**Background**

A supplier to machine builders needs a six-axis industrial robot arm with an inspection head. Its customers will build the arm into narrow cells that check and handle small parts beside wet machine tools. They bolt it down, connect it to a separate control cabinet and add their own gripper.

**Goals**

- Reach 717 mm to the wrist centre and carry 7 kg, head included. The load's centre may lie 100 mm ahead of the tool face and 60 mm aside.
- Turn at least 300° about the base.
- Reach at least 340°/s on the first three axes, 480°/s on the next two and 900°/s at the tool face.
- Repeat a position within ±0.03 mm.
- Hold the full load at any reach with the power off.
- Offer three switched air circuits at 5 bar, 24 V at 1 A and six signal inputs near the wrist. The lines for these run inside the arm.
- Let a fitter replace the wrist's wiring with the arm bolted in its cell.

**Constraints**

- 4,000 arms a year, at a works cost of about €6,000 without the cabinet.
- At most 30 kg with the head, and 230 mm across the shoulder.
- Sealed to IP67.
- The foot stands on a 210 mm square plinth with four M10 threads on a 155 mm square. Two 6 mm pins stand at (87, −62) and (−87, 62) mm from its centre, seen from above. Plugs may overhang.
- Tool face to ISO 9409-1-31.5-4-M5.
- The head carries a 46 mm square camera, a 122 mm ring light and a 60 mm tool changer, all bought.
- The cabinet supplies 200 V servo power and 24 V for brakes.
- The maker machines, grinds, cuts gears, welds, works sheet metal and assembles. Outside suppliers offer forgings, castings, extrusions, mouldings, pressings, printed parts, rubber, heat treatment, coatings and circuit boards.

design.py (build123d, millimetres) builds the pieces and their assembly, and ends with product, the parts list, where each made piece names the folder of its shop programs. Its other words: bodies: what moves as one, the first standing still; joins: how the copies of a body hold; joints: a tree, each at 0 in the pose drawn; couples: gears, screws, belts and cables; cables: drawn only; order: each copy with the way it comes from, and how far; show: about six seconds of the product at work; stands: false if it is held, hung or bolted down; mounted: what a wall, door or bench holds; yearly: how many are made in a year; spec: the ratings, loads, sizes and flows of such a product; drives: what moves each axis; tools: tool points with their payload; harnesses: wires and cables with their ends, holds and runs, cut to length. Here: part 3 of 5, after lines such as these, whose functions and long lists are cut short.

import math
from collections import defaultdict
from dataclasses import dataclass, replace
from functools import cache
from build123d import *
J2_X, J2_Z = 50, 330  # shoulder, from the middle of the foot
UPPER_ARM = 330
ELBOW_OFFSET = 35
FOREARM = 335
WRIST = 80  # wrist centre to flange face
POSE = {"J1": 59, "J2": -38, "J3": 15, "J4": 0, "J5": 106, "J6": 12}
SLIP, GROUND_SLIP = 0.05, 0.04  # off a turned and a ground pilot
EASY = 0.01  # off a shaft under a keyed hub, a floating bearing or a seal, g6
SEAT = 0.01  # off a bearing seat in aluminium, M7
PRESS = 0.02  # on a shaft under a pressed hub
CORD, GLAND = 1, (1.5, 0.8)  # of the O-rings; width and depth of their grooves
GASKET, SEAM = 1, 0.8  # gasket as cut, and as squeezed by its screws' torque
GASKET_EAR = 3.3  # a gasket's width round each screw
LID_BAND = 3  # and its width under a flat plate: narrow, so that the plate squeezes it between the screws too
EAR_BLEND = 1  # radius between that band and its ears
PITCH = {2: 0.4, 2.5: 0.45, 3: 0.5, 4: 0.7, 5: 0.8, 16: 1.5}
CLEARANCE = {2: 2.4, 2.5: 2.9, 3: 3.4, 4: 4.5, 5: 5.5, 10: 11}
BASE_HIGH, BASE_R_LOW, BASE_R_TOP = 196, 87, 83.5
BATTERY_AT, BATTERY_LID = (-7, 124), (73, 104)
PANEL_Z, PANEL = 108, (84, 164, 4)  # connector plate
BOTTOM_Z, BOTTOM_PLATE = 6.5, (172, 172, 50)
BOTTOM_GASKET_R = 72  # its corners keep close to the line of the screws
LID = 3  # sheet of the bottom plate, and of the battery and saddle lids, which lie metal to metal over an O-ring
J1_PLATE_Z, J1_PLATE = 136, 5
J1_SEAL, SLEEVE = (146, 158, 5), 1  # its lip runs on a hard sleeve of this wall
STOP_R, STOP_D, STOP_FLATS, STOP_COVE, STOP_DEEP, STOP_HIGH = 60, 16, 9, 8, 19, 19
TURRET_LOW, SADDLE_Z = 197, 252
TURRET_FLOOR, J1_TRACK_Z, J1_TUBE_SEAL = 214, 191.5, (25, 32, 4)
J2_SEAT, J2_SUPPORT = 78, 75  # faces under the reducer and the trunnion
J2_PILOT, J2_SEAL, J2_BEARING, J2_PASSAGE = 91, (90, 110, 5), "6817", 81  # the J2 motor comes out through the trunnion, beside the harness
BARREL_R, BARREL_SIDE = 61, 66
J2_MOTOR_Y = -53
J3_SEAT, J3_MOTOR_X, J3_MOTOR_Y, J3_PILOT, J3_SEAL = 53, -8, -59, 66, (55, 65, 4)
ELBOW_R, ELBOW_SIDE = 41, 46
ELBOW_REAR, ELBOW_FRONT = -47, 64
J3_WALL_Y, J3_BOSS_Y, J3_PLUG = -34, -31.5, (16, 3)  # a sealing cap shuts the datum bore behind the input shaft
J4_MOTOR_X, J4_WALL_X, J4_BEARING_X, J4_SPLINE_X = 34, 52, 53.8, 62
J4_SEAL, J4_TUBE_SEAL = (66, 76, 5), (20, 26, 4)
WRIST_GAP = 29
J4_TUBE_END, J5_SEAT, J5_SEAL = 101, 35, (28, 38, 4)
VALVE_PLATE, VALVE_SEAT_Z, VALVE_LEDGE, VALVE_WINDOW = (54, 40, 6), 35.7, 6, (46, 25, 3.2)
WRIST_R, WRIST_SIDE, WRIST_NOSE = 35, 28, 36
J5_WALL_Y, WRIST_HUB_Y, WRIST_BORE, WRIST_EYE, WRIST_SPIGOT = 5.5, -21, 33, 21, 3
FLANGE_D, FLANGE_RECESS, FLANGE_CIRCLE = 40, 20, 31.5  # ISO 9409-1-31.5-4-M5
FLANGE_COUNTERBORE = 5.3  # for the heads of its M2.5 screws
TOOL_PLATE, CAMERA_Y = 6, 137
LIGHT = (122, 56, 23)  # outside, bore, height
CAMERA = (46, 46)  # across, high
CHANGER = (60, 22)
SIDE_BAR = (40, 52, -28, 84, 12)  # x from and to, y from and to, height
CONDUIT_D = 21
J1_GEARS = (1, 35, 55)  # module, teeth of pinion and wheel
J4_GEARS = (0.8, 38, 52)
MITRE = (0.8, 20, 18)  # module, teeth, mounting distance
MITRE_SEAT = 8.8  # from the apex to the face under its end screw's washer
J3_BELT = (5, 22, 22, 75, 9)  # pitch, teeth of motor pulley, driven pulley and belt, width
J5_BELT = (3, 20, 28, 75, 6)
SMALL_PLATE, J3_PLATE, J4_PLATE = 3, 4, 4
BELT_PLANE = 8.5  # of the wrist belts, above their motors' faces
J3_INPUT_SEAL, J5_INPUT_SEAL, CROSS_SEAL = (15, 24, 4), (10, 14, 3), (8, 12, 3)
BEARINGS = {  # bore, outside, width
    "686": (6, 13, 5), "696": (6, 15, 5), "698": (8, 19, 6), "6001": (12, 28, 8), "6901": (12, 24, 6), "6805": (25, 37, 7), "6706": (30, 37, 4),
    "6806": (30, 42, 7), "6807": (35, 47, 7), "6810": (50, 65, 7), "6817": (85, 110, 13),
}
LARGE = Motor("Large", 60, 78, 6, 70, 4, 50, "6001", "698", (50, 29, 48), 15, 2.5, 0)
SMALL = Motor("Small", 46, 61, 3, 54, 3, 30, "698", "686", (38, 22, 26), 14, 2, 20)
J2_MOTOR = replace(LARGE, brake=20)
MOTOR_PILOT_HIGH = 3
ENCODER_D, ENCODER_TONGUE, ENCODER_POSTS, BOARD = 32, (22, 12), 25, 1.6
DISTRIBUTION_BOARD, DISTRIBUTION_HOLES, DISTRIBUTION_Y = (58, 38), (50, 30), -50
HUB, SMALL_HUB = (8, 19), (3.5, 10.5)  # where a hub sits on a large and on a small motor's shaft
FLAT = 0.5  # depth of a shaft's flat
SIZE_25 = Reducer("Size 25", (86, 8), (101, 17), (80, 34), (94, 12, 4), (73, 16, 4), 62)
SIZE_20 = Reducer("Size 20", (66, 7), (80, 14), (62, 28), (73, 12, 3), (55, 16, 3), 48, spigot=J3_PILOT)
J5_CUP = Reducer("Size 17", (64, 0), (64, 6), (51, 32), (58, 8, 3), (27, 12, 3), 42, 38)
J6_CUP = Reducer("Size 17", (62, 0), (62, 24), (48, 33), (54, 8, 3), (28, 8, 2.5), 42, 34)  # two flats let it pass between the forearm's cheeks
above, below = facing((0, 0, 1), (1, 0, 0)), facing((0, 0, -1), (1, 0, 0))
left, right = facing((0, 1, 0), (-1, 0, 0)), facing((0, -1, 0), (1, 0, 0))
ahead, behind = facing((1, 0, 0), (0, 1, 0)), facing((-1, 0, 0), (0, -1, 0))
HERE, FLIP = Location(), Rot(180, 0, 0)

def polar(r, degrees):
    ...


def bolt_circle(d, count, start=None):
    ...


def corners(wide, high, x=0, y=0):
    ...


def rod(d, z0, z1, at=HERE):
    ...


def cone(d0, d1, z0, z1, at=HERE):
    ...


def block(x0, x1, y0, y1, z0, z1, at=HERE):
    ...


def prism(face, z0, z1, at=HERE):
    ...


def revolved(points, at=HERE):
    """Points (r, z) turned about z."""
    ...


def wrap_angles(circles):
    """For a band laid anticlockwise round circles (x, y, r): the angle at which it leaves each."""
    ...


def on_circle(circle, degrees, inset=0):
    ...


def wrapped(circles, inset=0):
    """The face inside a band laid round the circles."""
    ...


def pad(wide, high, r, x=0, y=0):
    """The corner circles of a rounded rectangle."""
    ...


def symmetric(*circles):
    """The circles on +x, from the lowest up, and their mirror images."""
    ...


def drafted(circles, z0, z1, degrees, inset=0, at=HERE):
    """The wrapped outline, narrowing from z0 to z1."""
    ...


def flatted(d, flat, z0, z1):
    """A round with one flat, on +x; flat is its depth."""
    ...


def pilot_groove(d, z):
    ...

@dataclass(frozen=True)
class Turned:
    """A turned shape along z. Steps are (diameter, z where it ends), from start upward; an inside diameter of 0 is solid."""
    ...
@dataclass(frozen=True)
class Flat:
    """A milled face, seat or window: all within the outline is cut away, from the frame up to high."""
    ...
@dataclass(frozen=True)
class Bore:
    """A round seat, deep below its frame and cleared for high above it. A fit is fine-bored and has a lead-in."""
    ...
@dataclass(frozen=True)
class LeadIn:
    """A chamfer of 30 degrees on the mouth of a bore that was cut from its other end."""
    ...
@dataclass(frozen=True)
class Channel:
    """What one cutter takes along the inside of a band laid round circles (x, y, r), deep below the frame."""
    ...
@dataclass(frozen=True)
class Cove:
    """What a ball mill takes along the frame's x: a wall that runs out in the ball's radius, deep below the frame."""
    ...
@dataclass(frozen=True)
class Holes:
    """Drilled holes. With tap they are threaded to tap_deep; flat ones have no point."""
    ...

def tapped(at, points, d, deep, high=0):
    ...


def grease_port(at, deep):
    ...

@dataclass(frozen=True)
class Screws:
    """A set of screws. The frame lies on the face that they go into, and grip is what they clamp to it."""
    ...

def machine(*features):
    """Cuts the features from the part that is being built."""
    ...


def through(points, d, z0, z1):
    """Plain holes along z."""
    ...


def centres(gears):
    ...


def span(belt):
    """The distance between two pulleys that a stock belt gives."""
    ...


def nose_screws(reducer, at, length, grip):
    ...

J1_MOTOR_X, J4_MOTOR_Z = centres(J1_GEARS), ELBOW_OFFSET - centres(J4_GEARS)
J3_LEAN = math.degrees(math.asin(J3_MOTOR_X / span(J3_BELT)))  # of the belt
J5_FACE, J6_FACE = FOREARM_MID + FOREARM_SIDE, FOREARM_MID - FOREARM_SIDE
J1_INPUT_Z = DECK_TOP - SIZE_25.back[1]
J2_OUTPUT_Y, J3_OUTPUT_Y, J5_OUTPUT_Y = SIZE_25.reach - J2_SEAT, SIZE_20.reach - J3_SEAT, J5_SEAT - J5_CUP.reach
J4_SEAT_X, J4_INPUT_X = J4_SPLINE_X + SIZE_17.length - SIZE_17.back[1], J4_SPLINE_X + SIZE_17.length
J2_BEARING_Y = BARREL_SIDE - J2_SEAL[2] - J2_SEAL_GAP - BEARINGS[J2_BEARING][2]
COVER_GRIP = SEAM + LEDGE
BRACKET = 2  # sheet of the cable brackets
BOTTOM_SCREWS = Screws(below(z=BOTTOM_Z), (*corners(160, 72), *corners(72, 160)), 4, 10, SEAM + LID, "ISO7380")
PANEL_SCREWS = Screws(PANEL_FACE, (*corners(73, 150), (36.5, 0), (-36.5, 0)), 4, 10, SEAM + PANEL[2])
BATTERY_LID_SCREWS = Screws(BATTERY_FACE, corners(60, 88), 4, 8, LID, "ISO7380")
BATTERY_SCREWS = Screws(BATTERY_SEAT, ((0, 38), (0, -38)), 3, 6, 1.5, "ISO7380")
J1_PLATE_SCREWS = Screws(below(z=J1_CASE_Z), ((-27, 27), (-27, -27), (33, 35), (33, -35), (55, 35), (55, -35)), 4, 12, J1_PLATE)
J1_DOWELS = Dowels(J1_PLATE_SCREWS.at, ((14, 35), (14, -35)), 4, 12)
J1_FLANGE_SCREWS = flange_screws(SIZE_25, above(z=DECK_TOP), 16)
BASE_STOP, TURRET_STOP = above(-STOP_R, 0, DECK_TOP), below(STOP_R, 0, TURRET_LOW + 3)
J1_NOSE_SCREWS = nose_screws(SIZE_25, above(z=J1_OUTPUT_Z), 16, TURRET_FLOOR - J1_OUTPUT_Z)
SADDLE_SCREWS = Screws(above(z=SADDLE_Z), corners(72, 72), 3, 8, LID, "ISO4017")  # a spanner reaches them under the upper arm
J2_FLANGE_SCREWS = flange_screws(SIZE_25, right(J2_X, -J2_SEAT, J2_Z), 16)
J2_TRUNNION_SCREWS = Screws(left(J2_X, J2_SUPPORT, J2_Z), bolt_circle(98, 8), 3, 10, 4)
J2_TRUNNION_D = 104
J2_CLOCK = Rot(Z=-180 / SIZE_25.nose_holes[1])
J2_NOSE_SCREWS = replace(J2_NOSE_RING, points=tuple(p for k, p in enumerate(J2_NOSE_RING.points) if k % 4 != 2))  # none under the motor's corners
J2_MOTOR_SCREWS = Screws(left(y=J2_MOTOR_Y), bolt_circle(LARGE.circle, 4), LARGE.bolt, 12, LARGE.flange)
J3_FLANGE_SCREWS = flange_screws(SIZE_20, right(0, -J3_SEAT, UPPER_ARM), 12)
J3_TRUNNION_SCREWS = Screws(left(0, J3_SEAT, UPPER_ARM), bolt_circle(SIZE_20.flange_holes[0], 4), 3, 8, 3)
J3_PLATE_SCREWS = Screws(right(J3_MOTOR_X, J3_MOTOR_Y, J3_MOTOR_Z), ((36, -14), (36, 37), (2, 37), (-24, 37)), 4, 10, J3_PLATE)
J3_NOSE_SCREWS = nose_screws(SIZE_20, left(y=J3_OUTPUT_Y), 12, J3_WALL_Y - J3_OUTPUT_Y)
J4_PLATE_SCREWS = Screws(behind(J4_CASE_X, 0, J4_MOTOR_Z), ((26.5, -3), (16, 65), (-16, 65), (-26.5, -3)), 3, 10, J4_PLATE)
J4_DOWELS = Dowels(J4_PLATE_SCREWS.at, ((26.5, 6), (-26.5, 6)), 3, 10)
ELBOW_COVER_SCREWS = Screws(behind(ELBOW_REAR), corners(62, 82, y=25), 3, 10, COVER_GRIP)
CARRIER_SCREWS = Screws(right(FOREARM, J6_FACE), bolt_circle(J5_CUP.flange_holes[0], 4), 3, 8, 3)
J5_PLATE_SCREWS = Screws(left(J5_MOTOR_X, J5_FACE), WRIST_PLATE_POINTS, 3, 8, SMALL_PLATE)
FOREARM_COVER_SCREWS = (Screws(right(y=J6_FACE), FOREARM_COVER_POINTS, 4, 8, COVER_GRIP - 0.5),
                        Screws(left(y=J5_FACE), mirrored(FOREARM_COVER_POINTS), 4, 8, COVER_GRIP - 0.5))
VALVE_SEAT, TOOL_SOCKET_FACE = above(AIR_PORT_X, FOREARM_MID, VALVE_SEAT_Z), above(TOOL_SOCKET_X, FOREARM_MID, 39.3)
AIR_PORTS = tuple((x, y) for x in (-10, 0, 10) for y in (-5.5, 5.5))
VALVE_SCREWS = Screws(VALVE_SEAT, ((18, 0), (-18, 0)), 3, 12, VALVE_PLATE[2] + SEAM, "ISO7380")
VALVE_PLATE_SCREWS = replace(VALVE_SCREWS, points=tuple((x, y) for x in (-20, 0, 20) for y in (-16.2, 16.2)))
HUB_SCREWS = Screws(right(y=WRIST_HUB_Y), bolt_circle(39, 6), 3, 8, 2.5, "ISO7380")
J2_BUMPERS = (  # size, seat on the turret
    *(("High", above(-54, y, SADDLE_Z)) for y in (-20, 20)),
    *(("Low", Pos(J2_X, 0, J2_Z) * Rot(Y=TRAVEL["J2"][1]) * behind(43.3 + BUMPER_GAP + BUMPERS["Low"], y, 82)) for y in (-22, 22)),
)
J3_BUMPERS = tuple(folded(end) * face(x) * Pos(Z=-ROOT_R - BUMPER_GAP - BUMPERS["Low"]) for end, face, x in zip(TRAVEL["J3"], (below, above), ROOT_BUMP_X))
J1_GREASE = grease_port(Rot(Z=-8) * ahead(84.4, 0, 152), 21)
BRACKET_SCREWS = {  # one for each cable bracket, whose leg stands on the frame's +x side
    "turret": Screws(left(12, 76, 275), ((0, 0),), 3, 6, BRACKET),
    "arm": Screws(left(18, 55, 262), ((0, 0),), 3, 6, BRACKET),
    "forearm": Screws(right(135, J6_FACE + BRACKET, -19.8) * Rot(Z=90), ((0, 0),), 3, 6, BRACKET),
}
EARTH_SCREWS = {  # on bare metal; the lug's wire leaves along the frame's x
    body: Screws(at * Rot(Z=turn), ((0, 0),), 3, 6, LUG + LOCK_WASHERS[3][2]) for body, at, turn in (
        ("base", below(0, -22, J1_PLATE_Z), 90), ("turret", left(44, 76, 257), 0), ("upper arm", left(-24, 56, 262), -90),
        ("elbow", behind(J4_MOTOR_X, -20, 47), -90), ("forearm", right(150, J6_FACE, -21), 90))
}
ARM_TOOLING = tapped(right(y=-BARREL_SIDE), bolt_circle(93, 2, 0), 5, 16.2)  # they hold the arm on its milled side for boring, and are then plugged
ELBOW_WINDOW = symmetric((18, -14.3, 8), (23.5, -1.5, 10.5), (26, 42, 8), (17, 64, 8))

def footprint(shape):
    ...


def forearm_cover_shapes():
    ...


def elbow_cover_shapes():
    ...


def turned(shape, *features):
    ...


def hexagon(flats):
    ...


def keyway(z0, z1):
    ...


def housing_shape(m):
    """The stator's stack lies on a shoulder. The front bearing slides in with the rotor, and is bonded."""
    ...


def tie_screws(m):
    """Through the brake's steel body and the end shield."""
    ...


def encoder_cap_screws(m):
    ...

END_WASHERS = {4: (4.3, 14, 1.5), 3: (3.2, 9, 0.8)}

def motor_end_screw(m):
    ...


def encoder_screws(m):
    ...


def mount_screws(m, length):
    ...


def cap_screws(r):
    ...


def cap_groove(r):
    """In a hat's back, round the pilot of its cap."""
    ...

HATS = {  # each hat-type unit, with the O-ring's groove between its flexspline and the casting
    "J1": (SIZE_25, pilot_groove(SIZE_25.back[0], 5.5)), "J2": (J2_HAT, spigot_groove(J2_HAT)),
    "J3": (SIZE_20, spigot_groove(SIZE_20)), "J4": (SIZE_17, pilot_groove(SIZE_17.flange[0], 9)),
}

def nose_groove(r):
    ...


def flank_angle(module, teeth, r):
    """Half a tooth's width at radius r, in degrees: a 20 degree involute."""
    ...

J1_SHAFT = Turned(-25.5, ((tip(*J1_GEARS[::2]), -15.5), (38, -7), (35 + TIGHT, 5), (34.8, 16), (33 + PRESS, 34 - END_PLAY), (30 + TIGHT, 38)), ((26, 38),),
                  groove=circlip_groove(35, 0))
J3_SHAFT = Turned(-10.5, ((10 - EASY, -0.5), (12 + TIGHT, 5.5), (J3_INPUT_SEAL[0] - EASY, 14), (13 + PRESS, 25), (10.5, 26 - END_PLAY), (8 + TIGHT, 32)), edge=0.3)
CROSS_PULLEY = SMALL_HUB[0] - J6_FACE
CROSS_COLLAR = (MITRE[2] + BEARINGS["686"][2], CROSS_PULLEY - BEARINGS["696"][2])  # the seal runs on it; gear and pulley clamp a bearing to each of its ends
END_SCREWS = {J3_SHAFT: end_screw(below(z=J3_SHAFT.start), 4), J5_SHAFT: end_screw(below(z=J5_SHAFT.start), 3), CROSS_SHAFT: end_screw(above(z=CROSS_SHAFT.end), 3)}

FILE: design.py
def make_mitre_gear():
    """Its cone's apex is the origin, and its hub lies toward +z. Its D bore takes the torque, and a screw in the shaft's end clamps it."""
    module, teeth, back = MITRE
    r, slant, near = module * teeth / 2, math.sqrt(0.5), 0.68

    def point(rise, side, scale):
        half = 180 / teeth - flank_angle(module, teeth / slant, r / slant + rise) / slant + 0.3
        return Vector(*polar(r + rise * slant, 180 / teeth + side * half), r - rise * slant) * scale

    rises = [module * k for k in (-1.25, -0.5, 0.3, 1.3)]
    gap = Solid.make_loft([Wire.make_polygon([point(h, 1, s) for h in rises] + [point(h, -1, s) for h in rises[::-1]]) for s in (0.6, 1.1)], ruled=True)
    crest, root = (r + module * slant, r - module * slant), (r - 2 * module * slant, r + 2 * module * slant)
    with BuildPart() as gear:
        add(revolved([(0, MITRE_SEAT), (3.7, MITRE_SEAT), (3.7, root[1] * near), (root[0] * near, root[1] * near), (crest[0] * near, crest[1] * near), crest, root,
                      (5, root[1] + 1.5), (5, back - 3), (4.1, back - 2), (4.1, back), (0, back)]))
        add([Rot(Z=360 * k / teeth) * gap for k in range(teeth)], mode=Mode.SUBTRACT)
        add([flatted(6, FLAT - 0.02, 0, back), cone(6 + 0.4, 4.4, 0, 1, below(z=back))], mode=Mode.SUBTRACT)
    return gear.part


@dataclass(frozen=True)
class Pulley:
    """The toothed rim of an HTD pulley."""
    pitch: float
    teeth: int

    r = property(lambda p: round(p.pitch * p.teeth / math.tau - {3: 0.38, 5: 0.57}[p.pitch], 2))
    groove = property(lambda p: {3: 1.9, 5: 3.2}[p.pitch])
    groove_r = property(lambda p: p.r - 0.12 * p.pitch)

    def rim(self, z0, z1):
        face = (discs([(0, 0)], 2 * self.r)[0] - discs(bolt_circle(2 * self.groove_r, self.teeth, 0), self.groove)).face()
        tips = [v for v in face.vertices() if math.hypot(v.X, v.Y) > self.r - 0.001]
        return prism(face.fillet_2d(0.09 * self.pitch, tips), z0, z1, Rot(Z=180 / self.teeth))


def make_wrist_pulley(teeth):
    """In its motor's frame, with a D bore; the motors' pulleys have the flanges."""
    p, low, high = Pulley(J5_BELT[0], teeth), BELT_PLANE - 4, BELT_PLANE + 4
    with BuildPart() as pulley:
        add([p.rim(low, high), rod(8, SMALL_HUB[0], low)])
        if teeth == J5_BELT[1]:
            add([rod(2 * p.r + 4, z, z + 0.6) for z in (low, high - 0.6)])
        add([flatted(6, FLAT - 0.02, *SMALL_HUB), rod(10.5, SMALL_HUB[1], high)], mode=Mode.SUBTRACT)
    return pulley.part


def make_j3_motor_pulley():
    p = Pulley(*J3_BELT[:2])
    with BuildPart() as pulley:
        add([p.rim(12, 22), rod(18, HUB[0], 11), *(rod(2 * p.r + 6, z, z + 1) for z in (11, 22))])
        add([rod(10, *HUB), keyway(*HUB), rod(20, HUB[1], 23)], mode=Mode.SUBTRACT)
    return pulley.part


def make_j3_driven_pulley():
    hub = (J3_SHAFT.start - 0.5, J3_SHAFT.outside[0][1])
    with BuildPart() as pulley:
        add([Pulley(*J3_BELT[:3:2]).rim(-14.5, -3.5), rod(15.5, -3.5, hub[1])])
        add([rod(10, *hub), keyway(*hub), rod(20, -14.5, hub[0])], mode=Mode.SUBTRACT)
    return pulley.part


def make_belt(belt):
    """Round the motor's pulley at the origin and the driven one on -x."""
    pitch, first, second, count, wide = belt
    a, b, apart = Pulley(pitch, first), Pulley(pitch, second), span(belt)
    circles, sink = ((0, 0, a.r), (-apart, 0, b.r)), a.r - a.groove_r
    leave = wrap_angles(circles)[0]
    start, end = (Vector(on_circle(c, leave, sink)) for c in circles)
    teeth = [on_circle(circles[1], 180, sink)] * (count % 2)
    for k in (n + 0.5 for n in range(count // 2)):
        if k * 360 / first <= leave:
            x, y = on_circle(circles[0], k * 360 / first, sink)
        elif (count / 2 - k) * 360 / second <= 180 - leave:
            x, y = on_circle(circles[1], 180 - (count / 2 - k) * 360 / second, sink)
        else:
            x, y, _ = start + (end - start).normalized() * pitch * (k - leave * first / 360)
        teeth += [(x, y), (x, -y)]
    with BuildPart() as band:
        with BuildSketch():
            add(wrapped(circles, -0.36 * pitch))
            add(wrapped(circles), mode=Mode.SUBTRACT)
            with Locations(*teeth):
                Circle(a.groove / 2 - 0.1)
        extrude(amount=wide / 2, both=True)
    return band.part


# ================================================================ turned housings and tubes
J1_TUBE = Turned(J1_PLATE_Z, ((25 + 2 * PRESS, J1_PLATE_Z + J1_PLATE), (28, J1_PLATE_Z + J1_PLATE + 2), (J1_TUBE_SEAL[0] - 2 * EASY, TURRET_FLOOR + 2)),
                 ((22, TURRET_FLOOR + 2),))
J4_TUBE = Turned(J4_MOTOR_X, ((J4_TUBE_SEAL[0] - 2 * EASY, J4_INPUT_X + 5.5), (23, J4_INPUT_X + 7), (J4_TUBE_SEAL[0] + 2 * PRESS, J4_TUBE_END)), ((18, J4_TUBE_END),))
END_BUSH = (0.8, 6, 3)  # wall, length in the tube and outside it
J2_TRUNNION = Turned(J2_BEARING_Y - J2_SUPPORT, ((BEARINGS[J2_BEARING][0] - 2 * EASY, -14.2), (J2_SEAL[0] - 2 * EASY, -7), (J2_PILOT - GROUND_SLIP, 0), (J2_TRUNNION_D, 4)),
                     ((J2_PASSAGE, -11), (J2_PASSAGE + 3, 4)), 0.8, pilot_groove(J2_PILOT, -4))
J3_TRUNNION = Turned(-18, ((50 - 2 * EASY, -10.7), (J3_SEAL[0] - 2 * EASY, -5), (J3_PILOT - GROUND_SLIP, 0), (79.5, 3)), ((45, -0.5), (56, 3)), 0.8, pilot_groove(J3_PILOT, -3))
J2_CAP = Turned(-2, ((84, 0), (SIZE_25.wave + 4 - SLIP, 1.2), (12, 2.4)))
J3_CAP = Turned(-2, ((67, 0), (SIZE_20.wave + 4 - SLIP, 1.2), (30, 10)), ((20, -0.5), (24 - SEAT, 10)))
J5_CAP = Turned(-1.2, ((51.5, 0), (J5_CUP.bore - SLIP, J5_CUP.mouth - 0.3), (18, 8)), ((10.5, -0.5), (13 - SEAT, 5), (J5_INPUT_SEAL[1], 8)), 0.3, pilot_groove(J5_CUP.bore, 0.1))
CAP_GREASE = {  # an inlet, and an outlet that is open while greasing
    cap: [grease_port(below(x, 0, cap.start), 8) for x in ports] for cap, ports in ((J2_CAP, (0, 24)), (J3_CAP, (21.5, -21.5)), (J5_CAP, (17, -17)))}
CROSS_SEAL_Z = 28
WRIST_HUB = Turned(MITRE[2], ((WRIST_BORE - GROUND_SLIP, -WRIST_HUB_Y), (45, HUB_SCREWS.grip - WRIST_HUB_Y), (J5_SEAL[0] - 2 * EASY, 29.7), (25 - 2 * EASY, CROSS_PULLEY)),
                   ((13 - SEAT, CROSS_COLLAR[0]), (10.5, CROSS_SEAL_Z), (CROSS_SEAL[1], CROSS_COLLAR[1] - 0.1), (15 + SEAT, CROSS_PULLEY)), groove=pilot_groove(WRIST_BORE, 18.9))
J5_CARRIER = Turned(26, ((44, WRIST_GAP + 0.5), (J5_CUP.nose[0] - SLIP, -J6_FACE), (64, CARRIER_SCREWS.grip - J6_FACE), (43, 38)),
                    ((J5_SEAL[1], 30), (37 - SEAT, 37), (33, 38)), groove=pilot_groove(J5_CUP.nose[0], 31))
FLANGE_BACK = WRIST_NOSE + J6_CUP.length - WRIST

TOOL_FLANGE = Turned(FLANGE_BACK - 1.5, ((FLANGE_D - 0.02, 0),), ((J6_CUP.output, FLANGE_BACK), (12, -6), (FLANGE_RECESS, 0)))
TOOL_FLANGE_SCREWS = nose_screws(J6_CUP, above(z=FLANGE_BACK), 12, 6)
TOOL_SCREWS = Screws(above(), bolt_circle(FLANGE_CIRCLE, 4), 5, 30, TOOL_PLATE + CHANGER[1] - 4)
TOOL_PIN = ((0, FLANGE_CIRCLE / 2),)
TOOL_FLANGE_CUTS = (TOOL_FLANGE_SCREWS.sunk(FLANGE_COUNTERBORE, -FLANGE_BACK - TOOL_FLANGE_SCREWS.grip), replace(TOOL_FLANGE_SCREWS.clear(), deep=7), tapped(above(), TOOL_SCREWS.points, 5, 8),
                    Holes(above(), TOOL_PIN, 5, 7, reamed=True))
HUB_HOLES = (replace(HUB_SCREWS, at=above(z=-WRIST_HUB_Y)).clear(),)
CARRIER_CUTS = (*(Flat(Rot(Z=a) * above(J5_CUP.nose[0] / 2 + 9.5, 0, -J6_FACE - 0.3), 18, 62, 8.5, 3.3) for a in range(0, 360, 90)),
                replace(CARRIER_SCREWS, at=above(z=-J6_FACE)).clear())
STOP_PIN = Turned(-STOP_DEEP, ((STOP_D + 2 * PRESS, STOP_HIGH),), edge=0.8)
STOP_CUTS = tuple(Cove(above(0, side * (STOP_FLATS + STOP_COVE) / 2, STOP_HIGH), STOP_COVE, STOP_D, STOP_HIGH) for side in (1, -1))


def make_stop_pin():
    return turned(STOP_PIN, *STOP_CUTS)


def trunnion_holes(screws):
    return replace(screws, at=HERE).clear()


def make_trunnion(shape, screws):
    return turned(shape, trunnion_holes(screws))


def make_reducer_cap(shape, r):
    return turned(shape, cap_screws(r).clear(), *CAP_GREASE[shape])


def make_j5_carrier():
    return turned(J5_CARRIER, *CARRIER_CUTS)


def make_guide_tube(shape):
    return turned(shape)


def make_end_bush(tube, d):
    """Pushed into a guide tube's end, so that the harness runs over a round plastic lip."""
    bore, (wall, deep, high) = tube.inside[0][0], END_BUSH
    with BuildPart() as bush:
        add(Turned(-deep, ((bore + SLIP, 0), (d - 0.2, high)), ((bore - 2 * wall, high),), 0).solid())
        fillet(bush.edges().group_by(Axis.Z)[-1].sort_by(SortBy.RADIUS)[0], (d - bore) / 2 + wall - 0.2)
    return bush.part


def make_wrist_hub():
    return turned(WRIST_HUB, *HUB_HOLES)


def make_tool_flange():
    return turned(TOOL_FLANGE, *TOOL_FLANGE_CUTS)


# ================================================================ plates, lids and gaskets
@dataclass(frozen=True)
class Plate:
    """A flat piece: its cut outline, its thickness, and the holes that are drilled or bored afterwards."""
    face: Face
    thick: float
    drilled: tuple = ()


def discs(points, d):
    return [Face(Wire.make_circle(d / 2, Plane((*p, 0)))) for p in points]


def holes_for(screws):
    return discs(screws.points, CLEARANCE[screws.d])


def slots_for(screws, dx, dy):
    r = CLEARANCE[screws.d] / 2
    return [wrapped(((x - dx, y - dy, r), (x + dx, y + dy, r))) for x, y in screws.points]


def tapped_through(points, d, thick):
    return tapped(above(z=thick), tuple(points), d, thick + 2 * PITCH[d] + 0.1)


def motor_plate(m, outline, thick):
    """In the motor's frame"""
    face = outline - discs([(0, 0)], m.pilot + 0.2)
    return Plate(face.face(), thick, (tapped_through(bolt_circle(m.circle, 4), m.bolt, thick),))


def gear_plate(m, outline, thick, tube, bore, dowels, *drilled):
    """The lid of a gear case, metal to metal over an O-ring. The motor's pilot, the tube's bore and the dowel holes are cut in one set-up"""
    bores = (((0, 0), m.pilot), (tube, bore))
    face = outline - [disc for p, d in bores for disc in discs([p], d - 2)]
    return Plate(face.face(), thick, (*(Bore(above(*p, thick), d, thick + 0.5, fit=True) for p, d in bores),
                                      Holes(above(z=thick), dowels.points, dowels.d + EASY, thick + 1, reamed=True),
                                      tapped_through(bolt_circle(m.circle, 4), m.bolt, thick), *drilled, LeadIn(below(), m.pilot)))


def from_j1_motor(pattern):
    return replace(pattern, points=tuple((x - J1_MOTOR_X, y) for x, y in pattern.points))


J1_AXIS, J4_AXIS = (-J1_MOTOR_X, 0), (0, centres(J4_GEARS))
J1_BRACKET, J4_BRACKET = (J1_AXIS[0] - 23, 0), (0, J4_AXIS[1] + 21)
J1_GLAND = Channel(above(z=J1_PLATE), ((0, 0, 28), (*J1_AXIS, 33.2)), *GLAND)
J4_GLAND = Channel(above(z=J4_PLATE), ((0, 0, 19.8), (*J4_AXIS, 30.5)), *GLAND)


def j1_plate_outline():
    ears = from_j1_motor(J1_PLATE_SCREWS).points
    return wrapped(((25, 25, 4.5), (*ears[4], 6), (*ears[2], 7), (*ears[0], 8), (*ears[1], 8), (*ears[3], 7), (*ears[5], 6), (25, -25, 4.5)))


def j1_motor_plate():
    earth = EARTH_SCREWS["base"].at.position
    return gear_plate(LARGE, j1_plate_outline() - holes_for(from_j1_motor(J1_PLATE_SCREWS)), J1_PLATE, J1_AXIS, 25, from_j1_motor(J1_DOWELS),
                      tapped_through([J1_BRACKET, (earth.X - J1_MOTOR_X, earth.Y)], 3, J1_PLATE), J1_GLAND)


def j3_motor_plate():
    low, corner, _, rear = J3_PLATE_SCREWS.points
    outline = wrapped(pad(LARGE.side, LARGE.side, 8)) + wrapped(((*low, 5.5), (*corner, 5.5), (*rear, 5.5), (rear[0], low[1], 5.5)))
    return motor_plate(LARGE, outline - slots_for(J3_PLATE_SCREWS, 0, 1), J3_PLATE)


def j4_plate_outline():
    low, high, *_ = J4_PLATE_SCREWS.points
    return wrapped(symmetric((*polar(SMALL.circle / 2, -45), 3.6), (*low, 3.6), (*J4_AXIS, 31.5), (*high, 4.5)))


def j4_motor_plate():
    earth = EARTH_SCREWS["elbow"].at.position
    return gear_plate(SMALL, j4_plate_outline() - holes_for(J4_PLATE_SCREWS), J4_PLATE, J4_AXIS, J4_TUBE_SEAL[1], J4_DOWELS,
                      tapped_through([J4_BRACKET, (earth.Y, earth.Z - J4_MOTOR_Z)], 3, J4_PLATE), J4_GLAND)


def wrist_motor_plate():
    return motor_plate(SMALL, wrapped(pad(70, 47, 4)) - slots_for(J5_PLATE_SCREWS, 1, 0), SMALL_PLATE)


PANEL_OUTLINE = pad(*PANEL[:2], 5)
LIDS = {  # outline, its gasket's outline, screws
    "Bottom": (pad(*BOTTOM_PLATE), pad(*BOTTOM_PLATE[:2], BOTTOM_GASKET_R), BOTTOM_SCREWS),
    "Connector": (PANEL_OUTLINE, PANEL_OUTLINE, PANEL_SCREWS),
}
SEATED_LIDS = {"Battery": (pad(*BATTERY_LID, 4), BATTERY_LID_SCREWS), "Saddle": (pad(90, 90, 14), SADDLE_SCREWS)}
POWER_AT, SIGNAL_AT, AIR_AT, EARTH_AT = (9, 40), (10, -15), ((-22, 16), (-22, -10)), ((-22, 40), (-8, -24))
POWER_SCREWS = Screws(above(*POWER_AT, PANEL[2]), corners(32, 70), 4, 8, 4)
SIGNAL_SCREWS = Screws(above(*SIGNAL_AT, PANEL[2]), corners(20, 20), 2.5, 6, 3)
BOARD_POSTS = corners(*DISTRIBUTION_HOLES, y=DISTRIBUTION_Y)


def lid(name):
    outline, *_, screws = (LIDS | SEATED_LIDS)[name]
    return Plate((wrapped(outline) - holes_for(screws)).face(), LID)


def connector_plate():
    thick = PANEL[2]
    face = lid("Connector").face - wrapped(pad(35, 48, 2, *POWER_AT)) - discs([SIGNAL_AT], 20) - discs(AIR_AT, 10.5)
    return Plate(face.face(), thick, (tapped_through([*corners(32, 70, *POWER_AT), *EARTH_AT], 4, thick),
                                      tapped_through(corners(20, 20, *SIGNAL_AT), 2.5, thick), tapped_through(BOARD_POSTS, 3, thick)))


def gasket_ears(screws):
    return discs(screws.points, screws.d + 2 * GASKET_EAR)


def gasket(outside, opening, screws):
    return Plate((outside - (opening - gasket_ears(screws)) - discs(screws.points, screws.d + 0.2)).face(), GASKET)


def lid_gasket(name):
    _, outline, screws = LIDS[name]
    outside = (wrapped(outline) + gasket_ears(screws)).wire().offset_2d(EAR_BLEND).offset_2d(-EAR_BLEND)
    opening = (wrapped(outline, LID_BAND) - gasket_ears(screws)).wire().offset_2d(-EAR_BLEND).offset_2d(EAR_BLEND)
    return gasket(Face(outside), Face(opening), screws)


def cheek_gasket(circles, screws):
    return gasket(wrapped(circles), wrapped(circles, 4), screws)


def elbow_gasket():
    return gasket(-footprint(elbow_cover_shapes()[0]), wrapped(ELBOW_WINDOW), ELBOW_COVER_SCREWS)


def forearm_gasket():
    opening = ((FOREARM, 0, 32.8), (175, 0, 34.5), (130, 18, 6), (130, -18, 6), (175, 0, 34.5))
    return gasket(-footprint(forearm_cover_shapes()[0]), wrapped(opening), FOREARM_COVER_SCREWS[0])


def valve_plate():
    """The valve block is screwed to its flat underside and leak-tested on the bench"""
    wide, long, thick = VALVE_PLATE
    holes = through((*VALVE_SCREWS.points, *VALVE_PLATE_SCREWS.points), CLEARANCE[3], 0, thick)
    return Plate(wrapped(pad(wide, long, 4)), thick, (holes, tapped_through(AIR_PORTS, 5, thick)))


def valve_gasket():
    return Plate((valve_plate().face - discs(AIR_PORTS, 4) - discs((*VALVE_SCREWS.points, *VALVE_PLATE_SCREWS.points), 3.2)).face(), GASKET)


def make_plate(plate):
    with BuildPart() as flat:
        extrude(plate.face, amount=plate.thick, dir=(0, 0, 1))
        machine(*plate.drilled)
    return flat.part


BRACKET_WIDE, BRACKET_TAIL, BRACKET_FOOT, BRACKET_LEGS = 16, 5, 8, {"Short": 18, "Medium": 38, "Long": 72, "Tall": 92}
BRACKET_LEANS = {"Medium": 10, "Long": 6}  # these legs lean out, so that both ties of the J4 harness lie on its axis


def tie_slots(leg):
    """Across the leg from and to, and back from its end from and to."""
    return [(y, y + 4, near + 4, near) for y in (-9, 5) for near in (3, 13)] if leg >= BRACKET_LEGS["Long"] else [(-2.5, 2.5, 7.5, 5)]


def make_cable_bracket(size):
    """An angle with its screw at the origin."""
    leg, lean, outer = BRACKET_LEGS[size], BRACKET_LEANS.get(size, 0), BRACKET_FOOT + BRACKET
    upright, inner = Pos(outer, 0) * Rot(Y=lean), (outer - BRACKET * math.tan(math.radians(45 - lean / 2)), BRACKET)
    end = [(upright * Pos(x, 0, leg)).position for x in (0, -BRACKET)]
    with BuildPart() as bracket:
        with BuildSketch(Plane.XZ) as side:
            Polygon((-BRACKET_TAIL, 0), (outer, 0), *((p.X, p.Z) for p in end), inner, (-BRACKET_TAIL, BRACKET), align=None)
            fillet(side.vertices().sort_by_distance((outer, 0))[0], 2 * BRACKET)
            fillet(side.vertices().sort_by_distance(inner)[0], BRACKET)
        extrude(amount=BRACKET_WIDE / 2, both=True)
        add([block(-BRACKET - 1, 1, y0, y1, leg - far, leg - near, upright) for y0, y1, far, near in tie_slots(leg)], mode=Mode.SUBTRACT)
        machine(through([(0, 0)], CLEARANCE[3], 0, BRACKET))
    return bracket.part


# ================================================================ sockets, cells and valves
HOOD_PEGS = (12.5, 20)


def make_power_socket():
    """Bulkhead housing, size 6B, with its insert."""
    with BuildPart() as socket:
        add([prism(wrapped(pad(43, 80, 4)), 0, 4), prism(wrapped(pad(43, 60, 5)), 4, 16), rod(4, -24, 24, ahead(z=HOOD_PEGS[0]))])
        add([prism(wrapped(pad(35, 48, 2)), 0, 8)], mode=Mode.SUBTRACT)
        machine(replace(POWER_SCREWS, at=HERE).clear())
    return socket.part


def make_power_hood():
    with BuildPart() as hood:
        add(drafted(pad(43, 60, 5), 16, 38, 4))
        fillet(hood.edges().group_by(Axis.Z)[-1], 3)
        add([prism(hexagon(20), 38, 43, Pos(0, 12)), cone(20, 15, 43, 52, Pos(0, 12)), rod(4, -24, 24, ahead(z=HOOD_PEGS[1]))])
    return hood.part


def make_hood_clip():
    """Its arms slide over the pegs of housing and hood."""
    with BuildPart() as clip:
        add(prism(wrapped(pad(46, 63, 6.5)) - wrapped(pad(43, 60, 5)), 8.5, 24))
        add([block(-25, 25, -35, -6, 0, 30), *(block(-25, 25, -10, 2, z - 2, z + 2) for z in HOOD_PEGS)], mode=Mode.SUBTRACT)
    return clip.part


def make_signal_socket():
    with BuildPart() as socket:
        add([prism(wrapped(pad(26, 26, 3)), 0, 3), rod(19.8, -6, 0), rod(23, 3, 14)])
        machine(replace(SIGNAL_SCREWS, at=HERE).clear())
    return socket.part


def make_signal_plug():
    return turned(Turned(7, ((26, 20), (22, 38), (16, 46)), ((23, 14), (0, 46)), 0.5))


def make_air_union():
    with BuildPart() as union:
        add([prism(hexagon(14), 0, 9), rod(12, 9, 20), rod(10, -14, 0)])
        add([rod(4, -14, -4), rod(2.5, -4, 8), rod(6, 8, 20)], mode=Mode.SUBTRACT)
    return union.part


def make_nut(d, flats, high):
    with BuildPart() as nut:
        add(prism(hexagon(flats), 0, high))
        add(rod(d, 0, high), mode=Mode.SUBTRACT)
    return nut.part


def make_spacer(length, stud, d=3):
    """A hexagon spacer with a stud."""
    with BuildPart() as spacer:
        add([prism(hexagon(2 * d - 1), 0, length), rod(d, -stud, 0)])
        add(rod(d, length - 6, length), mode=Mode.SUBTRACT)
    return spacer.part


CELL_ROWS, CELL_DEEP = (-23.25, -7.75, 7.75, 23.25), -2.7


def make_battery_holder():
    with BuildPart() as holder:
        add([prism(wrapped(pad(59, 66, 4.5)), -12, 1.5), prism(wrapped(pad(22, 86, 6.5)), 0, 1.5)])
        add([rod(14.6, -25.2, 25.2, ahead(0, y, CELL_DEEP)) for y in CELL_ROWS], mode=Mode.SUBTRACT)
        add([block(-25.2, 25.2, y - 7.3, y + 7.3, CELL_DEEP, 2) for y in CELL_ROWS], mode=Mode.SUBTRACT)
        machine(replace(BATTERY_SCREWS, at=HERE).clear())
    return holder.part


def make_cell():
    return turned(Turned(0, ((14.3, 49.1), (5.1, 50.3))))


VALVE_SOCKET, VALVE_INLETS = left(8, 11, -11), (below(18.5, 1, -18), below(18.5, -5, -18))


def make_valve_block():
    with BuildPart() as valves:
        add(block(-22, 22, -11, 11, -18, 0))
        add([block(x - 0.3, x + 0.3, -11, 11, -18, -17) for x in (-5, 5)], mode=Mode.SUBTRACT)
        add([block(-3.2, 3.2, -2.2, 2.2, -3.1, 0, VALVE_SOCKET), *(rod(3, -8, 0, inlet) for inlet in VALVE_INLETS)], mode=Mode.SUBTRACT)
        machine(Holes(above(), VALVE_SCREWS.points, 3, 6, flat=True), Holes(above(), AIR_PORTS, 2.5, 6))
    return valves.part


def make_tool_socket():
    with BuildPart() as socket:
        add([prism(hexagon(19), 0, 4), rod(16, -9, 0), rod(14, 4, 11)])
        add([rod(10.5, 4, 11), block(-2.2, 2.2, -5.7, 5.7, -9, -5.9)], mode=Mode.SUBTRACT)
    return socket.part


# ================================================================ inspection head
LIGHT_SCREWS = Screws(below(0, CAMERA_Y, TOOL_PLATE), bolt_circle(76, 4), 3, 12, TOOL_PLATE)
CAMERA_SCREWS = Screws(above(0, CAMERA_Y), bolt_circle(38, 4), 3, 12, TOOL_PLATE)
BAR_X = sum(SIDE_BAR[:2]) / 2
BAR_SCREWS = Screws(above(BAR_X), ((0, 12), (0, 72)), 4, 12, TOOL_PLATE)
STRAP_SCREWS = Screws(ahead(SIDE_BAR[1], -14, -SIDE_BAR[4] / 2), ((-7, 0), (7, 0)), 4, 10, 3)
STRAP_UNION = (0, 27)
CONDUIT_PLATE_Y = J5_FACE + COVER_GRIP - 0.5 + 15
CONDUIT_PLATE_SCREWS = Screws(left(y=CONDUIT_PLATE_Y), FOREARM_COVER_SCREWS[1].points[-2:], 4, 8, 3)
CLAMP_AT = (-FOREARM - 4, 4)
CLAMP_SCREWS = Screws(above(), ((0, 17), (0, -17)), 3, 6, 3)


def tool_plate():
    outline = wrapped(((BAR_X, -22, 6), (BAR_X, 80, 6), (0, CAMERA_Y, 44), (-4, 0, 30)))
    top = above(z=TOOL_PLATE)
    return Plate((outline - discs([(0, CAMERA_Y)], 26)).face(), TOOL_PLATE, (
        through([(x, CAMERA_Y + y) for s in (LIGHT_SCREWS, CAMERA_SCREWS) for x, y in s.points], CLEARANCE[3], 0, TOOL_PLATE),
        through(TOOL_SCREWS.points, CLEARANCE[5], 0, TOOL_PLATE), BAR_SCREWS.clear(),
        Holes(top, TOOL_PIN, 5, TOOL_PLATE + 2, reamed=True), Holes(top, ((0, 0),), FLANGE_RECESS, TOOL_PLATE + 2, reamed=True)))


def hose_strap():
    outline = wrapped(((-8, 31, 6), (-8, -8, 6), (4, -29, 4), (14, -29, 4), (8, 31, 6)))
    return Plate((outline - holes_for(STRAP_SCREWS) - discs([STRAP_UNION], 10.5)).face(), 3)


def conduit_plate():
    (x, z), _ = CONDUIT_PLATE_SCREWS.points
    outline = wrapped(((x, z, 6), (-FOREARM - 8, 26, 6), (-FOREARM - 4, -z, 6), (x, -z, 6)))
    return Plate((outline - holes_for(CONDUIT_PLATE_SCREWS)).face(), 3, (tapped_through([(CLAMP_AT[0], CLAMP_AT[1] + y) for _, y in CLAMP_SCREWS.points], 3, 3),))


SIDE_BAR_HOLES = (BAR_SCREWS.tapped(), STRAP_SCREWS.tapped())


def make_side_bar():
    with BuildPart() as bar:
        add(block(*SIDE_BAR[:4], -SIDE_BAR[4], 0))
        machine(*SIDE_BAR_HOLES)
    return bar.part


def make_conduit_clamp():
    """The conduit runs along x."""
    middle = ahead(z=CONDUIT_D / 2 + 2)
    with BuildPart() as clamp:
        add([prism(wrapped(pad(16, 42, 3)), 0, 3), rod(CONDUIT_D + 3.6, -8, 8, middle), block(-8, 8, -9, 9, 0, 8)])
        add(rod(CONDUIT_D, -8, 8, middle), mode=Mode.SUBTRACT)
        machine(CLAMP_SCREWS.clear())
    return clamp.part


def make_ring_light():
    outside, bore, high = LIGHT
    shape = Turned(0, ((outside, high),), ((bore, high - 3), (outside - 4, high - 0.6), (outside - 6, high)), 0.25)
    return turned(shape, Holes(below(), LIGHT_SCREWS.points, 3, 8, flat=True))


def make_diffuser():
    outside, bore, high = LIGHT
    return turned(Turned(high - 3, ((outside - 4, high - 0.6),), ((bore, high - 0.6),)))


def make_camera():
    across, high = CAMERA
    with BuildPart() as camera:
        add(prism(wrapped(pad(across, across, 12)), -high, 0))
        fillet(camera.edges().group_by(Axis.Z)[0], 8)
        add([rod(12, -high - 4, -high), rod(5, 20, 28, behind(z=-26)), rod(11, 28, 33, behind(z=-26))])
        machine(Holes(above(), CAMERA_SCREWS.points, 3, 8, flat=True), Holes(above(), ((0, 0),), 12, 7, flat=True))
    return camera.part


def make_lens():
    return turned(Turned(-6, ((12, 0), (22, 14), (25, 26), (23.5, 28), (25, 37)), ((0, 34), (19, 37))))


CHANGER_PORT = above(-CHANGER[0] / 2 - 3, 0, CHANGER[1])


def make_tool_changer():
    across, high = CHANGER
    with BuildPart() as changer:
        add(Turned(-TOOL_PLATE - 4, ((FLANGE_RECESS - SLIP, 0), (across, high), (20, high + 8)), edge=1).solid())
        add([cone(5, 3, high, high + 7, Pos(*p)) for p in bolt_circle(48, 2, 0)])
        add([prism(hexagon(9), -16, -8, CHANGER_PORT), rod(8, -8, 0, CHANGER_PORT)])
        add(rod(4, -8, 0, CHANGER_PORT), mode=Mode.SUBTRACT)
        machine(through(TOOL_SCREWS.points, CLEARANCE[5], 0, high), Holes(above(z=high), TOOL_SCREWS.points, 9.5, 4, flat=True))
    return changer.part


BASE = Rot(Z=180)
TURRET = BASE * Rot(Z=POSE["J1"])
ARM = TURRET * Pos(J2_X, 0, J2_Z) * Rot(Y=POSE["J2"])
ELBOW = ARM * Pos(Z=UPPER_ARM) * Rot(Y=POSE["J3"])
FORE = ELBOW * Pos(Z=ELBOW_OFFSET) * Rot(X=POSE["J4"])
HAND = FORE * Pos(X=FOREARM) * Rot(Y=POSE["J5"])
TOOL = HAND * Rot(X=POSE["J6"]) * ahead(WRIST)
LINKS = {"base": BASE, "turret": TURRET, "upper arm": ARM, "elbow": ELBOW, "forearm": FORE}

PLACES, BODIES, JOINS = defaultdict(list), defaultdict(list), []
BODIES["base"] = []
SCREW_NAMES = {"ISO4762": "Screw", "ISO7380": "Button screw", "ISO4017": "Hexagon screw"}


def place(at, x=0, y=0, z=0):
    return [round(v, 3) for v in (at * Pos(x, y, z)).position]


def heading(at, x=0, y=0, z=1):
    return [round(v, 6) for v in (at * Pos(x, y, z)).position - at.position]


def put(piece, body, at):
    """Sets a copy of a piece on a body, and gives the copy's name."""
    PLACES[piece].append(at)
    BODIES[body].append(f"{piece}-{len(PLACES[piece])}")
    return BODIES[body][-1]


class Bench:
    """Steps of assembly, in their order."""

    def __init__(self):
        self.steps = []

    def bring(self, names, at, travel):
        """The copies come in along the frame's z; from -z if travel is negative."""
        self.steps.append({"put": list(names), "from": heading(at, z=math.copysign(1, travel)), "travel": abs(travel)})

    def fit(self, piece, body, at, travel, onto=None, by="press"):
        name = put(piece, body, at)
        self.bring([name], at, travel)
        if onto:
            JOINS.append([name, onto, by])
        return name

    def screw(self, screws, body, link, travel=0, path=()):
        seat = link * screws.at * Pos(Z=screws.grip)
        piece = f"{SCREW_NAMES[screws.kind]} M{screws.d}x{screws.length}"
        names = [put(piece, body, seat * Pos(*p)) for p in screws.points]
        if path:
            self.steps.append({"put": names, "path": path})
        else:
            self.bring(names, seat, travel or screws.length + 10)
        return names

    def set_screw(self, body, shaft, z):
        """On the flat of a 6 mm shaft."""
        return self.fit("Set screw M3x3", body, shaft * ahead(3 - FLAT + 3, 0, z), 15)

    def o_ring(self, groove, body, at, travel):
        self.fit(f"O-ring {groove.ring:g}", body, at * Pos(Z=groove.middle), travel)

    def circlip(self, d, shaft, body, at, travel):
        self.fit(f"Circlip {d}", body, at * Pos(Z=shaft.groove.middle), travel)

    def grease_plug(self, port, body, link):
        self.fit("Plug M4x3", body, link * port.at, 15)

    def dowels(self, dowels, body, link, case):
        for p in dowels.points:
            self.fit(f"Dowel {dowels.d}x{dowels.length}", body, link * dowels.at * Pos(*p, -dowels.length / 2), 20, case)

    def end_screw(self, screw, body, shaft):
        self.fit(f"Shaft washer M{screw.d}", body, shaft * screw.at * Pos(Z=screw.grip - END_WASHERS[screw.d][2]), 40)
        self.screw(screw, body, shaft, 40)

    def bearing(self, code, at, inner_body, outer_body, travel):
        rings = put(f"Bearing {code} inner", inner_body, at), put(f"Bearing {code} outer", outer_body, at)
        self.bring(rings, at, travel)
        return rings

    def mount(self, name, bench, at, travel=0, path=()):
        way = {"path": [heading(at, *move) for move in path]} if path else {"from": heading(at, z=math.copysign(1, travel)), "travel": abs(travel)}
        self.steps += [{"group": name, "steps": bench.steps}, {"put": [f"@{name}"], **way}]

    def close(self, gasket_piece, lid_piece, screws, body, link, turn=HERE, gasket_at=None):
        face = link * screws.at
        self.bring([put(gasket_piece, body, gasket_at or face * turn)], face, 40)
        name = self.fit(lid_piece, body, face * turn * Pos(Z=SEAM), 40)
        self.screw(screws, body, link)
        return name


def pressed(rings, shaft=None, housing=None):
    """A ring without a mate floats in its seat."""
    JOINS.extend([ring, mate, "press"] for ring, mate in zip(rings, (shaft, housing)) if mate)


MOTORS = {}
J1_MESH = -90 / J1_GEARS[2]  # each wheel is turned so that a gap meets its pinion's tooth
J4_MESH = 180 / J4_GEARS[2] - 90
J6_MESH = 180 + (180 / MITRE[1] - POSE["J5"]) % (360 / MITRE[1])


def build_motor(joint, m, link, at, turn=0):
    """A servo motor on its own bench."""
    bench, rotor, clocked, spun = Bench(), f"{joint} rotor", at * Rot(Z=m.clock), at * Rot(Z=turn)
    armature, own = Bench(), "J2" if m is J2_MOTOR else m.name
    shaft = armature.fit(f"{own} motor shaft", rotor, spun, 10)
    magnets = armature.fit(f"{m.name} rotor", rotor, spun, -90, shaft, "glue")  # slid to its shoulder on the bare shaft
    front = armature.bearing(m.front, at * Pos(Z=m.floor), rotor, link, 40)
    rear = armature.bearing(m.rear, at * Pos(Z=m.shield_top - BEARINGS[m.rear][2]), rotor, link, -40)
    housing = bench.fit(f"{m.name} motor housing", link, at, 10)
    stator = bench.fit(f"{m.name} stator", link, at, -70, housing, "glue")
    bench.mount(f"{joint} armature", armature, at, -100)  # between centres, against the magnets' pull
    bench.fit(f"{m.name} end shield", link, at, -40)
    bench.bring(brake := (put(f"{own} brake", link, at), put(f"{own} brake disc", rotor, spun)), at, -30)
    bench.screw(tie_screws(m), link, at)
    bench.fit("Encoder magnet", rotor, at * below(z=m.brake_end - 1.5), 15, shaft, "glue")
    board = bench.fit("Encoder board", link, clocked * Pos(Z=m.board - BOARD), -15)
    bench.screw(encoder_screws(m), link, at)
    cap = bench.fit("Encoder cap", link, at * encoder_cap_screws(m).at, 20)
    bench.screw(encoder_cap_screws(m), link, at, 20)
    bench.fit(f"{m.name} shaft seal", link, at * Pos(Z=MOTOR_PILOT_HIGH - m.seal[2]), 30, housing)
    pressed(front, shaft)
    pressed(rear, shaft)
    JOINS.append([front[1], housing, "glue"])
    MOTORS[joint] = {"size": m, "at": at, "link": link, "stator": stator, "rotor": magnets, "brake": brake[0], "board": board, "cap": cap}
    return bench


def key_on(bench, body, shaft):
    bench.bring([put("Key", body, shaft * Pos(Z=sum(HUB) / 2 - 0.2))], shaft * ahead(), 10)


def hat_reducer(joint, hat_body, hat_at, ring_body, ring_at):
    """The unit on the bench, with its O-rings."""
    bench, (r, groove) = Bench(), HATS[joint]
    bench.bring((put(f"{joint} flexspline", hat_body, hat_at), put(f"{joint} circular spline", ring_body, ring_at)), hat_at, 10)
    bench.o_ring(groove, hat_body, hat_at, 30 if groove.z1 > r.back[1] else -15)
    bench.o_ring(nose_groove(r), ring_body, ring_at, 10)
    if r.spigot:
        bench.o_ring(cap_groove(r), hat_body, hat_at, -10)
    return bench


def cable_bracket(bench, size, body, at, travel=30):
    name = bench.fit(f"{size} cable bracket", body, at, travel)
    bench.screw(Screws(HERE, ((0, 0),), 3, 6, BRACKET), body, at, travel)
    return name


def trunnion(line, joint, shape, screws, body, link):
    """It slides into its bearing and seal, and comes out by hand."""
    bench, at = Bench(), link * screws.at
    bench.fit(f"{joint} trunnion", body, at, 10)
    bench.o_ring(shape.groove, body, at, -30)
    line.mount(f"{joint} support", bench, at, 40)
    line.screw(screws, body, link)


def build_j1(line):
    unit, motor, plate = BASE * above(z=J1_INPUT_Z), BASE * above(J1_MOTOR_X, 0, J1_PLATE_Z) * Rot(Z=-90), BASE * above(J1_MOTOR_X, 0, J1_PLATE_Z)
    spun = unit * Rot(Z=J1_MESH)
    base = line.fit("Base", "base", BASE, 10)
    lower = line.bearing("6807", unit * Pos(Z=-7), "J1 input", "base", 50)
    shaft = line.fit("J1 gear shaft", "J1 input", spun, -220)
    line.circlip(35, J1_SHAFT, "J1 input", spun, 50)
    line.mount("J1 reducer", hat_reducer("J1", "base", unit, "turret", unit * Rot(Z=POSE["J1"])), unit, 60)
    line.screw(J1_FLANGE_SCREWS, "base", BASE)
    line.fit("J1 wave generator", "J1 input", spun, 40, shaft)  # to its shoulder, with the shaft backed through the open gear case
    upper = line.bearing("6706", unit * Pos(Z=SIZE_25.length), "J1 input", "turret", 20)
    line.dowels(J1_DOWELS, "base", BASE, base)
    bench = build_motor("J1", LARGE, "base", motor)
    bench.o_ring(housing_shape(LARGE).groove, "base", motor, 30)
    carrier = bench.fit("J1 motor plate", "base", plate, 30)
    bench.screw(mount_screws(LARGE, 10), "base", motor, 100)
    key_on(bench, "J1 rotor", motor)
    bench.fit("J1 pinion", "J1 rotor", motor, 20)
    bench.end_screw(motor_end_screw(LARGE), "J1 rotor", motor)
    tube = bench.fit("J1 guide tube", "base", BASE, 20, carrier)
    bench.fit("J1 end bush", "base", BASE * below(z=J1_TUBE.start), 100, tube)
    cable_bracket(bench, "Tall", "base", plate * below(*J1_BRACKET))
    bench.fit("J1 case gasket", "base", plate * J1_GLAND.at, 90)
    line.mount("J1 motor", bench, motor, -230)
    line.screw(J1_PLATE_SCREWS, "base", BASE, 160)
    line.grease_plug(J1_GREASE, "base", BASE)
    line.fit("Stop pin", "base", BASE * BASE_STOP, 40, base)
    line.fit("J1 lip seal", "base", BASE * above(z=BASE_HIGH - J1_SEAL[2]), 30, base)
    bench = Bench()
    turret = bench.fit("Turret", "turret", TURRET, 10)
    bench.fit("J1 wear sleeve", "turret", TURRET * below(z=TURRET_LOW), 20, turret)
    bench.fit("Stop pin", "turret", TURRET * TURRET_STOP, 30, turret)
    for size, seat in J2_BUMPERS:
        bench.fit(f"{size} bumper", "turret", TURRET * seat, 15)
    line.mount("turret", bench, TURRET, 60)
    line.screw(J1_NOSE_SCREWS, "turret", TURRET, 60)
    line.fit("J1 tube seal", "turret", TURRET * below(z=TURRET_FLOOR), -60, turret)
    line.fit("J1 end bush", "base", BASE * above(z=J1_TUBE.end), 60, tube)
    pressed(lower, shaft, base)
    pressed(upper, shaft)

def build_j2(line):
    unit, motor = left(y=J2_OUTPUT_Y - SIZE_25.length), ARM * right(y=J2_MOTOR_Y) * Rot(Z=90)
    fixed, seal = TURRET * Pos(J2_X, 0, J2_Z) * unit, ARM * left(y=BARREL_SIDE - J2_SEAL[2])
    bench = Bench()
    arm = bench.fit("Upper arm", "upper arm", ARM, 10)
    for seat in J3_BUMPERS:
        bench.fit("Low bumper", "upper arm", ARM * seat, 15)
    bench.bring([put("Plug M5x5", "upper arm", ARM * ARM_TOOLING.at * Pos(*p, -1)) for p in ARM_TOOLING.points], ARM * ARM_TOOLING.at, 15)
    pressed(bench.bearing(J2_BEARING, ARM * left(y=J2_BEARING_Y), "turret", "upper arm", 50), housing=arm)
    bench.fit("J2 lip seal", "upper arm", seal, 40, arm)
    line.mount("upper arm", bench, ARM, 150)
    bench = hat_reducer("J2", "turret", fixed, "upper arm", ARM * unit * J2_CLOCK)
    bench.fit("J2 wave generator", "J2 rotor", ARM * unit * Rot(Z=90), 30)
    line.mount("J2 reducer", bench, fixed, -50)
    line.screw(J2_FLANGE_SCREWS, "turret", TURRET)
    line.screw(J2_NOSE_SCREWS, "upper arm", ARM, 160)
    trunnion(line, "J2", J2_TRUNNION, J2_TRUNNION_SCREWS, "turret", TURRET)
    bench = build_motor("J2", J2_MOTOR, "upper arm", motor)
    bench.o_ring(housing_shape(LARGE).groove, "upper arm", motor, 30)
    key_on(bench, "J2 rotor", motor)
    line.mount("J2 motor", bench, motor, -170)
    line.screw(J2_MOTOR_SCREWS, "upper arm", ARM, 160)
    line.end_screw(motor_end_screw(LARGE), "J2 rotor", motor)
    line.fit("J2 grease cap", "turret", fixed, -20)
    line.screw(cap_screws(SIZE_25), "turret", fixed)
    for port in CAP_GREASE[J2_CAP]:
        line.grease_plug(port, "turret", fixed)
    cable_bracket(line, "Short", "turret", TURRET * BRACKET_SCREWS["turret"].at)


def input_shaft(joint, at, code, outer_body):
    """On the bench, the wave generator and the inner bearing are pressed to their shoulders."""
    bench, body = Bench(), f"{joint} input"
    shaft = bench.fit(f"{joint} input shaft", body, at, 10)
    bench.fit(f"{joint} wave generator", body, at, 30, shaft)
    pressed(bench.bearing(code, at * Pos(Z={"J3": 26, "J5": J5_CUP.bearing, "J6": J6_CUP.bearing}[joint]), body, outer_body, 20), shaft)
    return bench


def bearing_cap(joint, shape, at, code, seal, body):
    """With the input shaft's outer bearing, and a seal that keeps the grease from the belt."""
    bench = Bench()
    cap = bench.fit(f"{joint} bearing cap", body, at, 10)
    pressed(bench.bearing(code, at * Pos(Z=-0.5), f"{joint} input", body, 20), f"{joint} input shaft-1", cap)
    bench.fit(f"{joint} input seal", body, at * Pos(Z=shape.end - seal[2]), 20, cap)
    for port in CAP_GREASE[shape]:
        bench.grease_plug(port, body, at)
    return bench


def build_j3(line):
    unit, seal = left(y=J3_OUTPUT_Y - SIZE_20.length) * Rot(Z=90), ELBOW * left(y=ELBOW_SIDE - J3_SEAL[2])
    fixed, motor = ARM * Pos(Z=UPPER_ARM) * unit, ARM * J3_PLATE_SCREWS.at * Rot(Z=-90)
    spun, driver = fixed * Rot(Z=180 / J3_BELT[2] - J3_LEAN), motor * Rot(Z=J3_LEAN)
    bench = Bench()
    elbow = bench.fit("Elbow", "elbow", ELBOW, 10)
    bench.fit("J4 wear sleeve", "elbow", ELBOW * ahead(ELBOW_FRONT, 0, ELBOW_OFFSET), 20, elbow)
    bench.fit("J3 sealing cap", "elbow", ELBOW * left(y=J3_BOSS_Y - J3_PLUG[1] - 0.4), 100, elbow)
    line.mount("elbow", bench, ARM, 120)
    bench = hat_reducer("J3", "upper arm", fixed, "elbow", ELBOW * unit)
    bench.mount("J3 input", input_shaft("J3", spun, "698", "elbow"), fixed, 50)
    bench.mount("J3 cap", bearing_cap("J3", J3_CAP, fixed, "6901", J3_INPUT_SEAL, "upper arm"), fixed, -30)
    bench.screw(cap_screws(SIZE_20), "upper arm", fixed)
    line.mount("J3 reducer", bench, fixed, -50)
    line.screw(J3_FLANGE_SCREWS, "upper arm", ARM)
    line.screw(J3_NOSE_SCREWS, "elbow", ELBOW, 120)
    line.steps.append({"put": [put("Key", "J3 input", spun * Pos(Z=-5.5))], "path": [heading(spun, 2.5, 0, 0), heading(spun, z=-20)]})
    line.fit("J3 driven pulley", "J3 input", spun, -30)
    line.end_screw(END_SCREWS[J3_SHAFT], "J3 input", spun)
    bench = build_motor("J3", LARGE, "upper arm", motor, J3_LEAN)
    bench.fit("J3 motor plate", "upper arm", ARM * J3_PLATE_SCREWS.at, 30)
    bench.screw(mount_screws(LARGE, 10), "upper arm", motor, 100)
    key_on(bench, "J3 rotor", driver)
    bench.fit("J3 motor pulley", "J3 rotor", driver, 30)
    bench.end_screw(motor_end_screw(LARGE), "J3 rotor", driver)
    line.mount("J3 motor", bench, motor, 120)
    line.steps.append({"put": [put("J3 belt", "upper arm", driver * Pos(Z=17))], "in_place": "wound"})
    line.screw(J3_PLATE_SCREWS, "upper arm", ARM)
    pressed(line.bearing("6810", seal * Pos(Z=-7), "upper arm", "elbow", 40), housing=elbow)
    line.fit("J3 lip seal", "elbow", seal, 40, elbow)
    trunnion(line, "J3", J3_TRUNNION, J3_TRUNNION_SCREWS, "upper arm", ARM)
    cable_bracket(line, "Short", "upper arm", ARM * BRACKET_SCREWS["arm"].at)


def fit_out_forearm(bench):
    valves, seat, block_ = FORE * VALVE_SCREWS.at, FORE * BRACKET_SCREWS["forearm"].at, Bench()
    for piece in ("Valve block", "Valve gasket"):
        block_.fit(piece, "forearm", valves, 10)
    block_.fit("Valve plate", "forearm", valves * Pos(Z=SEAM), 10)
    block_.screw(VALVE_SCREWS, "forearm", FORE)
    block_.bring([put("Plug M5x5", "forearm", valves * Pos(*p, VALVE_SCREWS.grip + 0.5)) for p in AIR_PORTS], FORE, 15)
    bench.mount("valves", block_, FORE, 40)
    bench.screw(VALVE_PLATE_SCREWS, "forearm", FORE)
    bench.fit("Tool socket", "forearm", FORE * TOOL_SOCKET_FACE, 20)
    bench.fit("Medium cable bracket", "forearm", seat * below(z=BRACKET), -50)
    bench.screw(BRACKET_SCREWS["forearm"], "forearm", FORE)
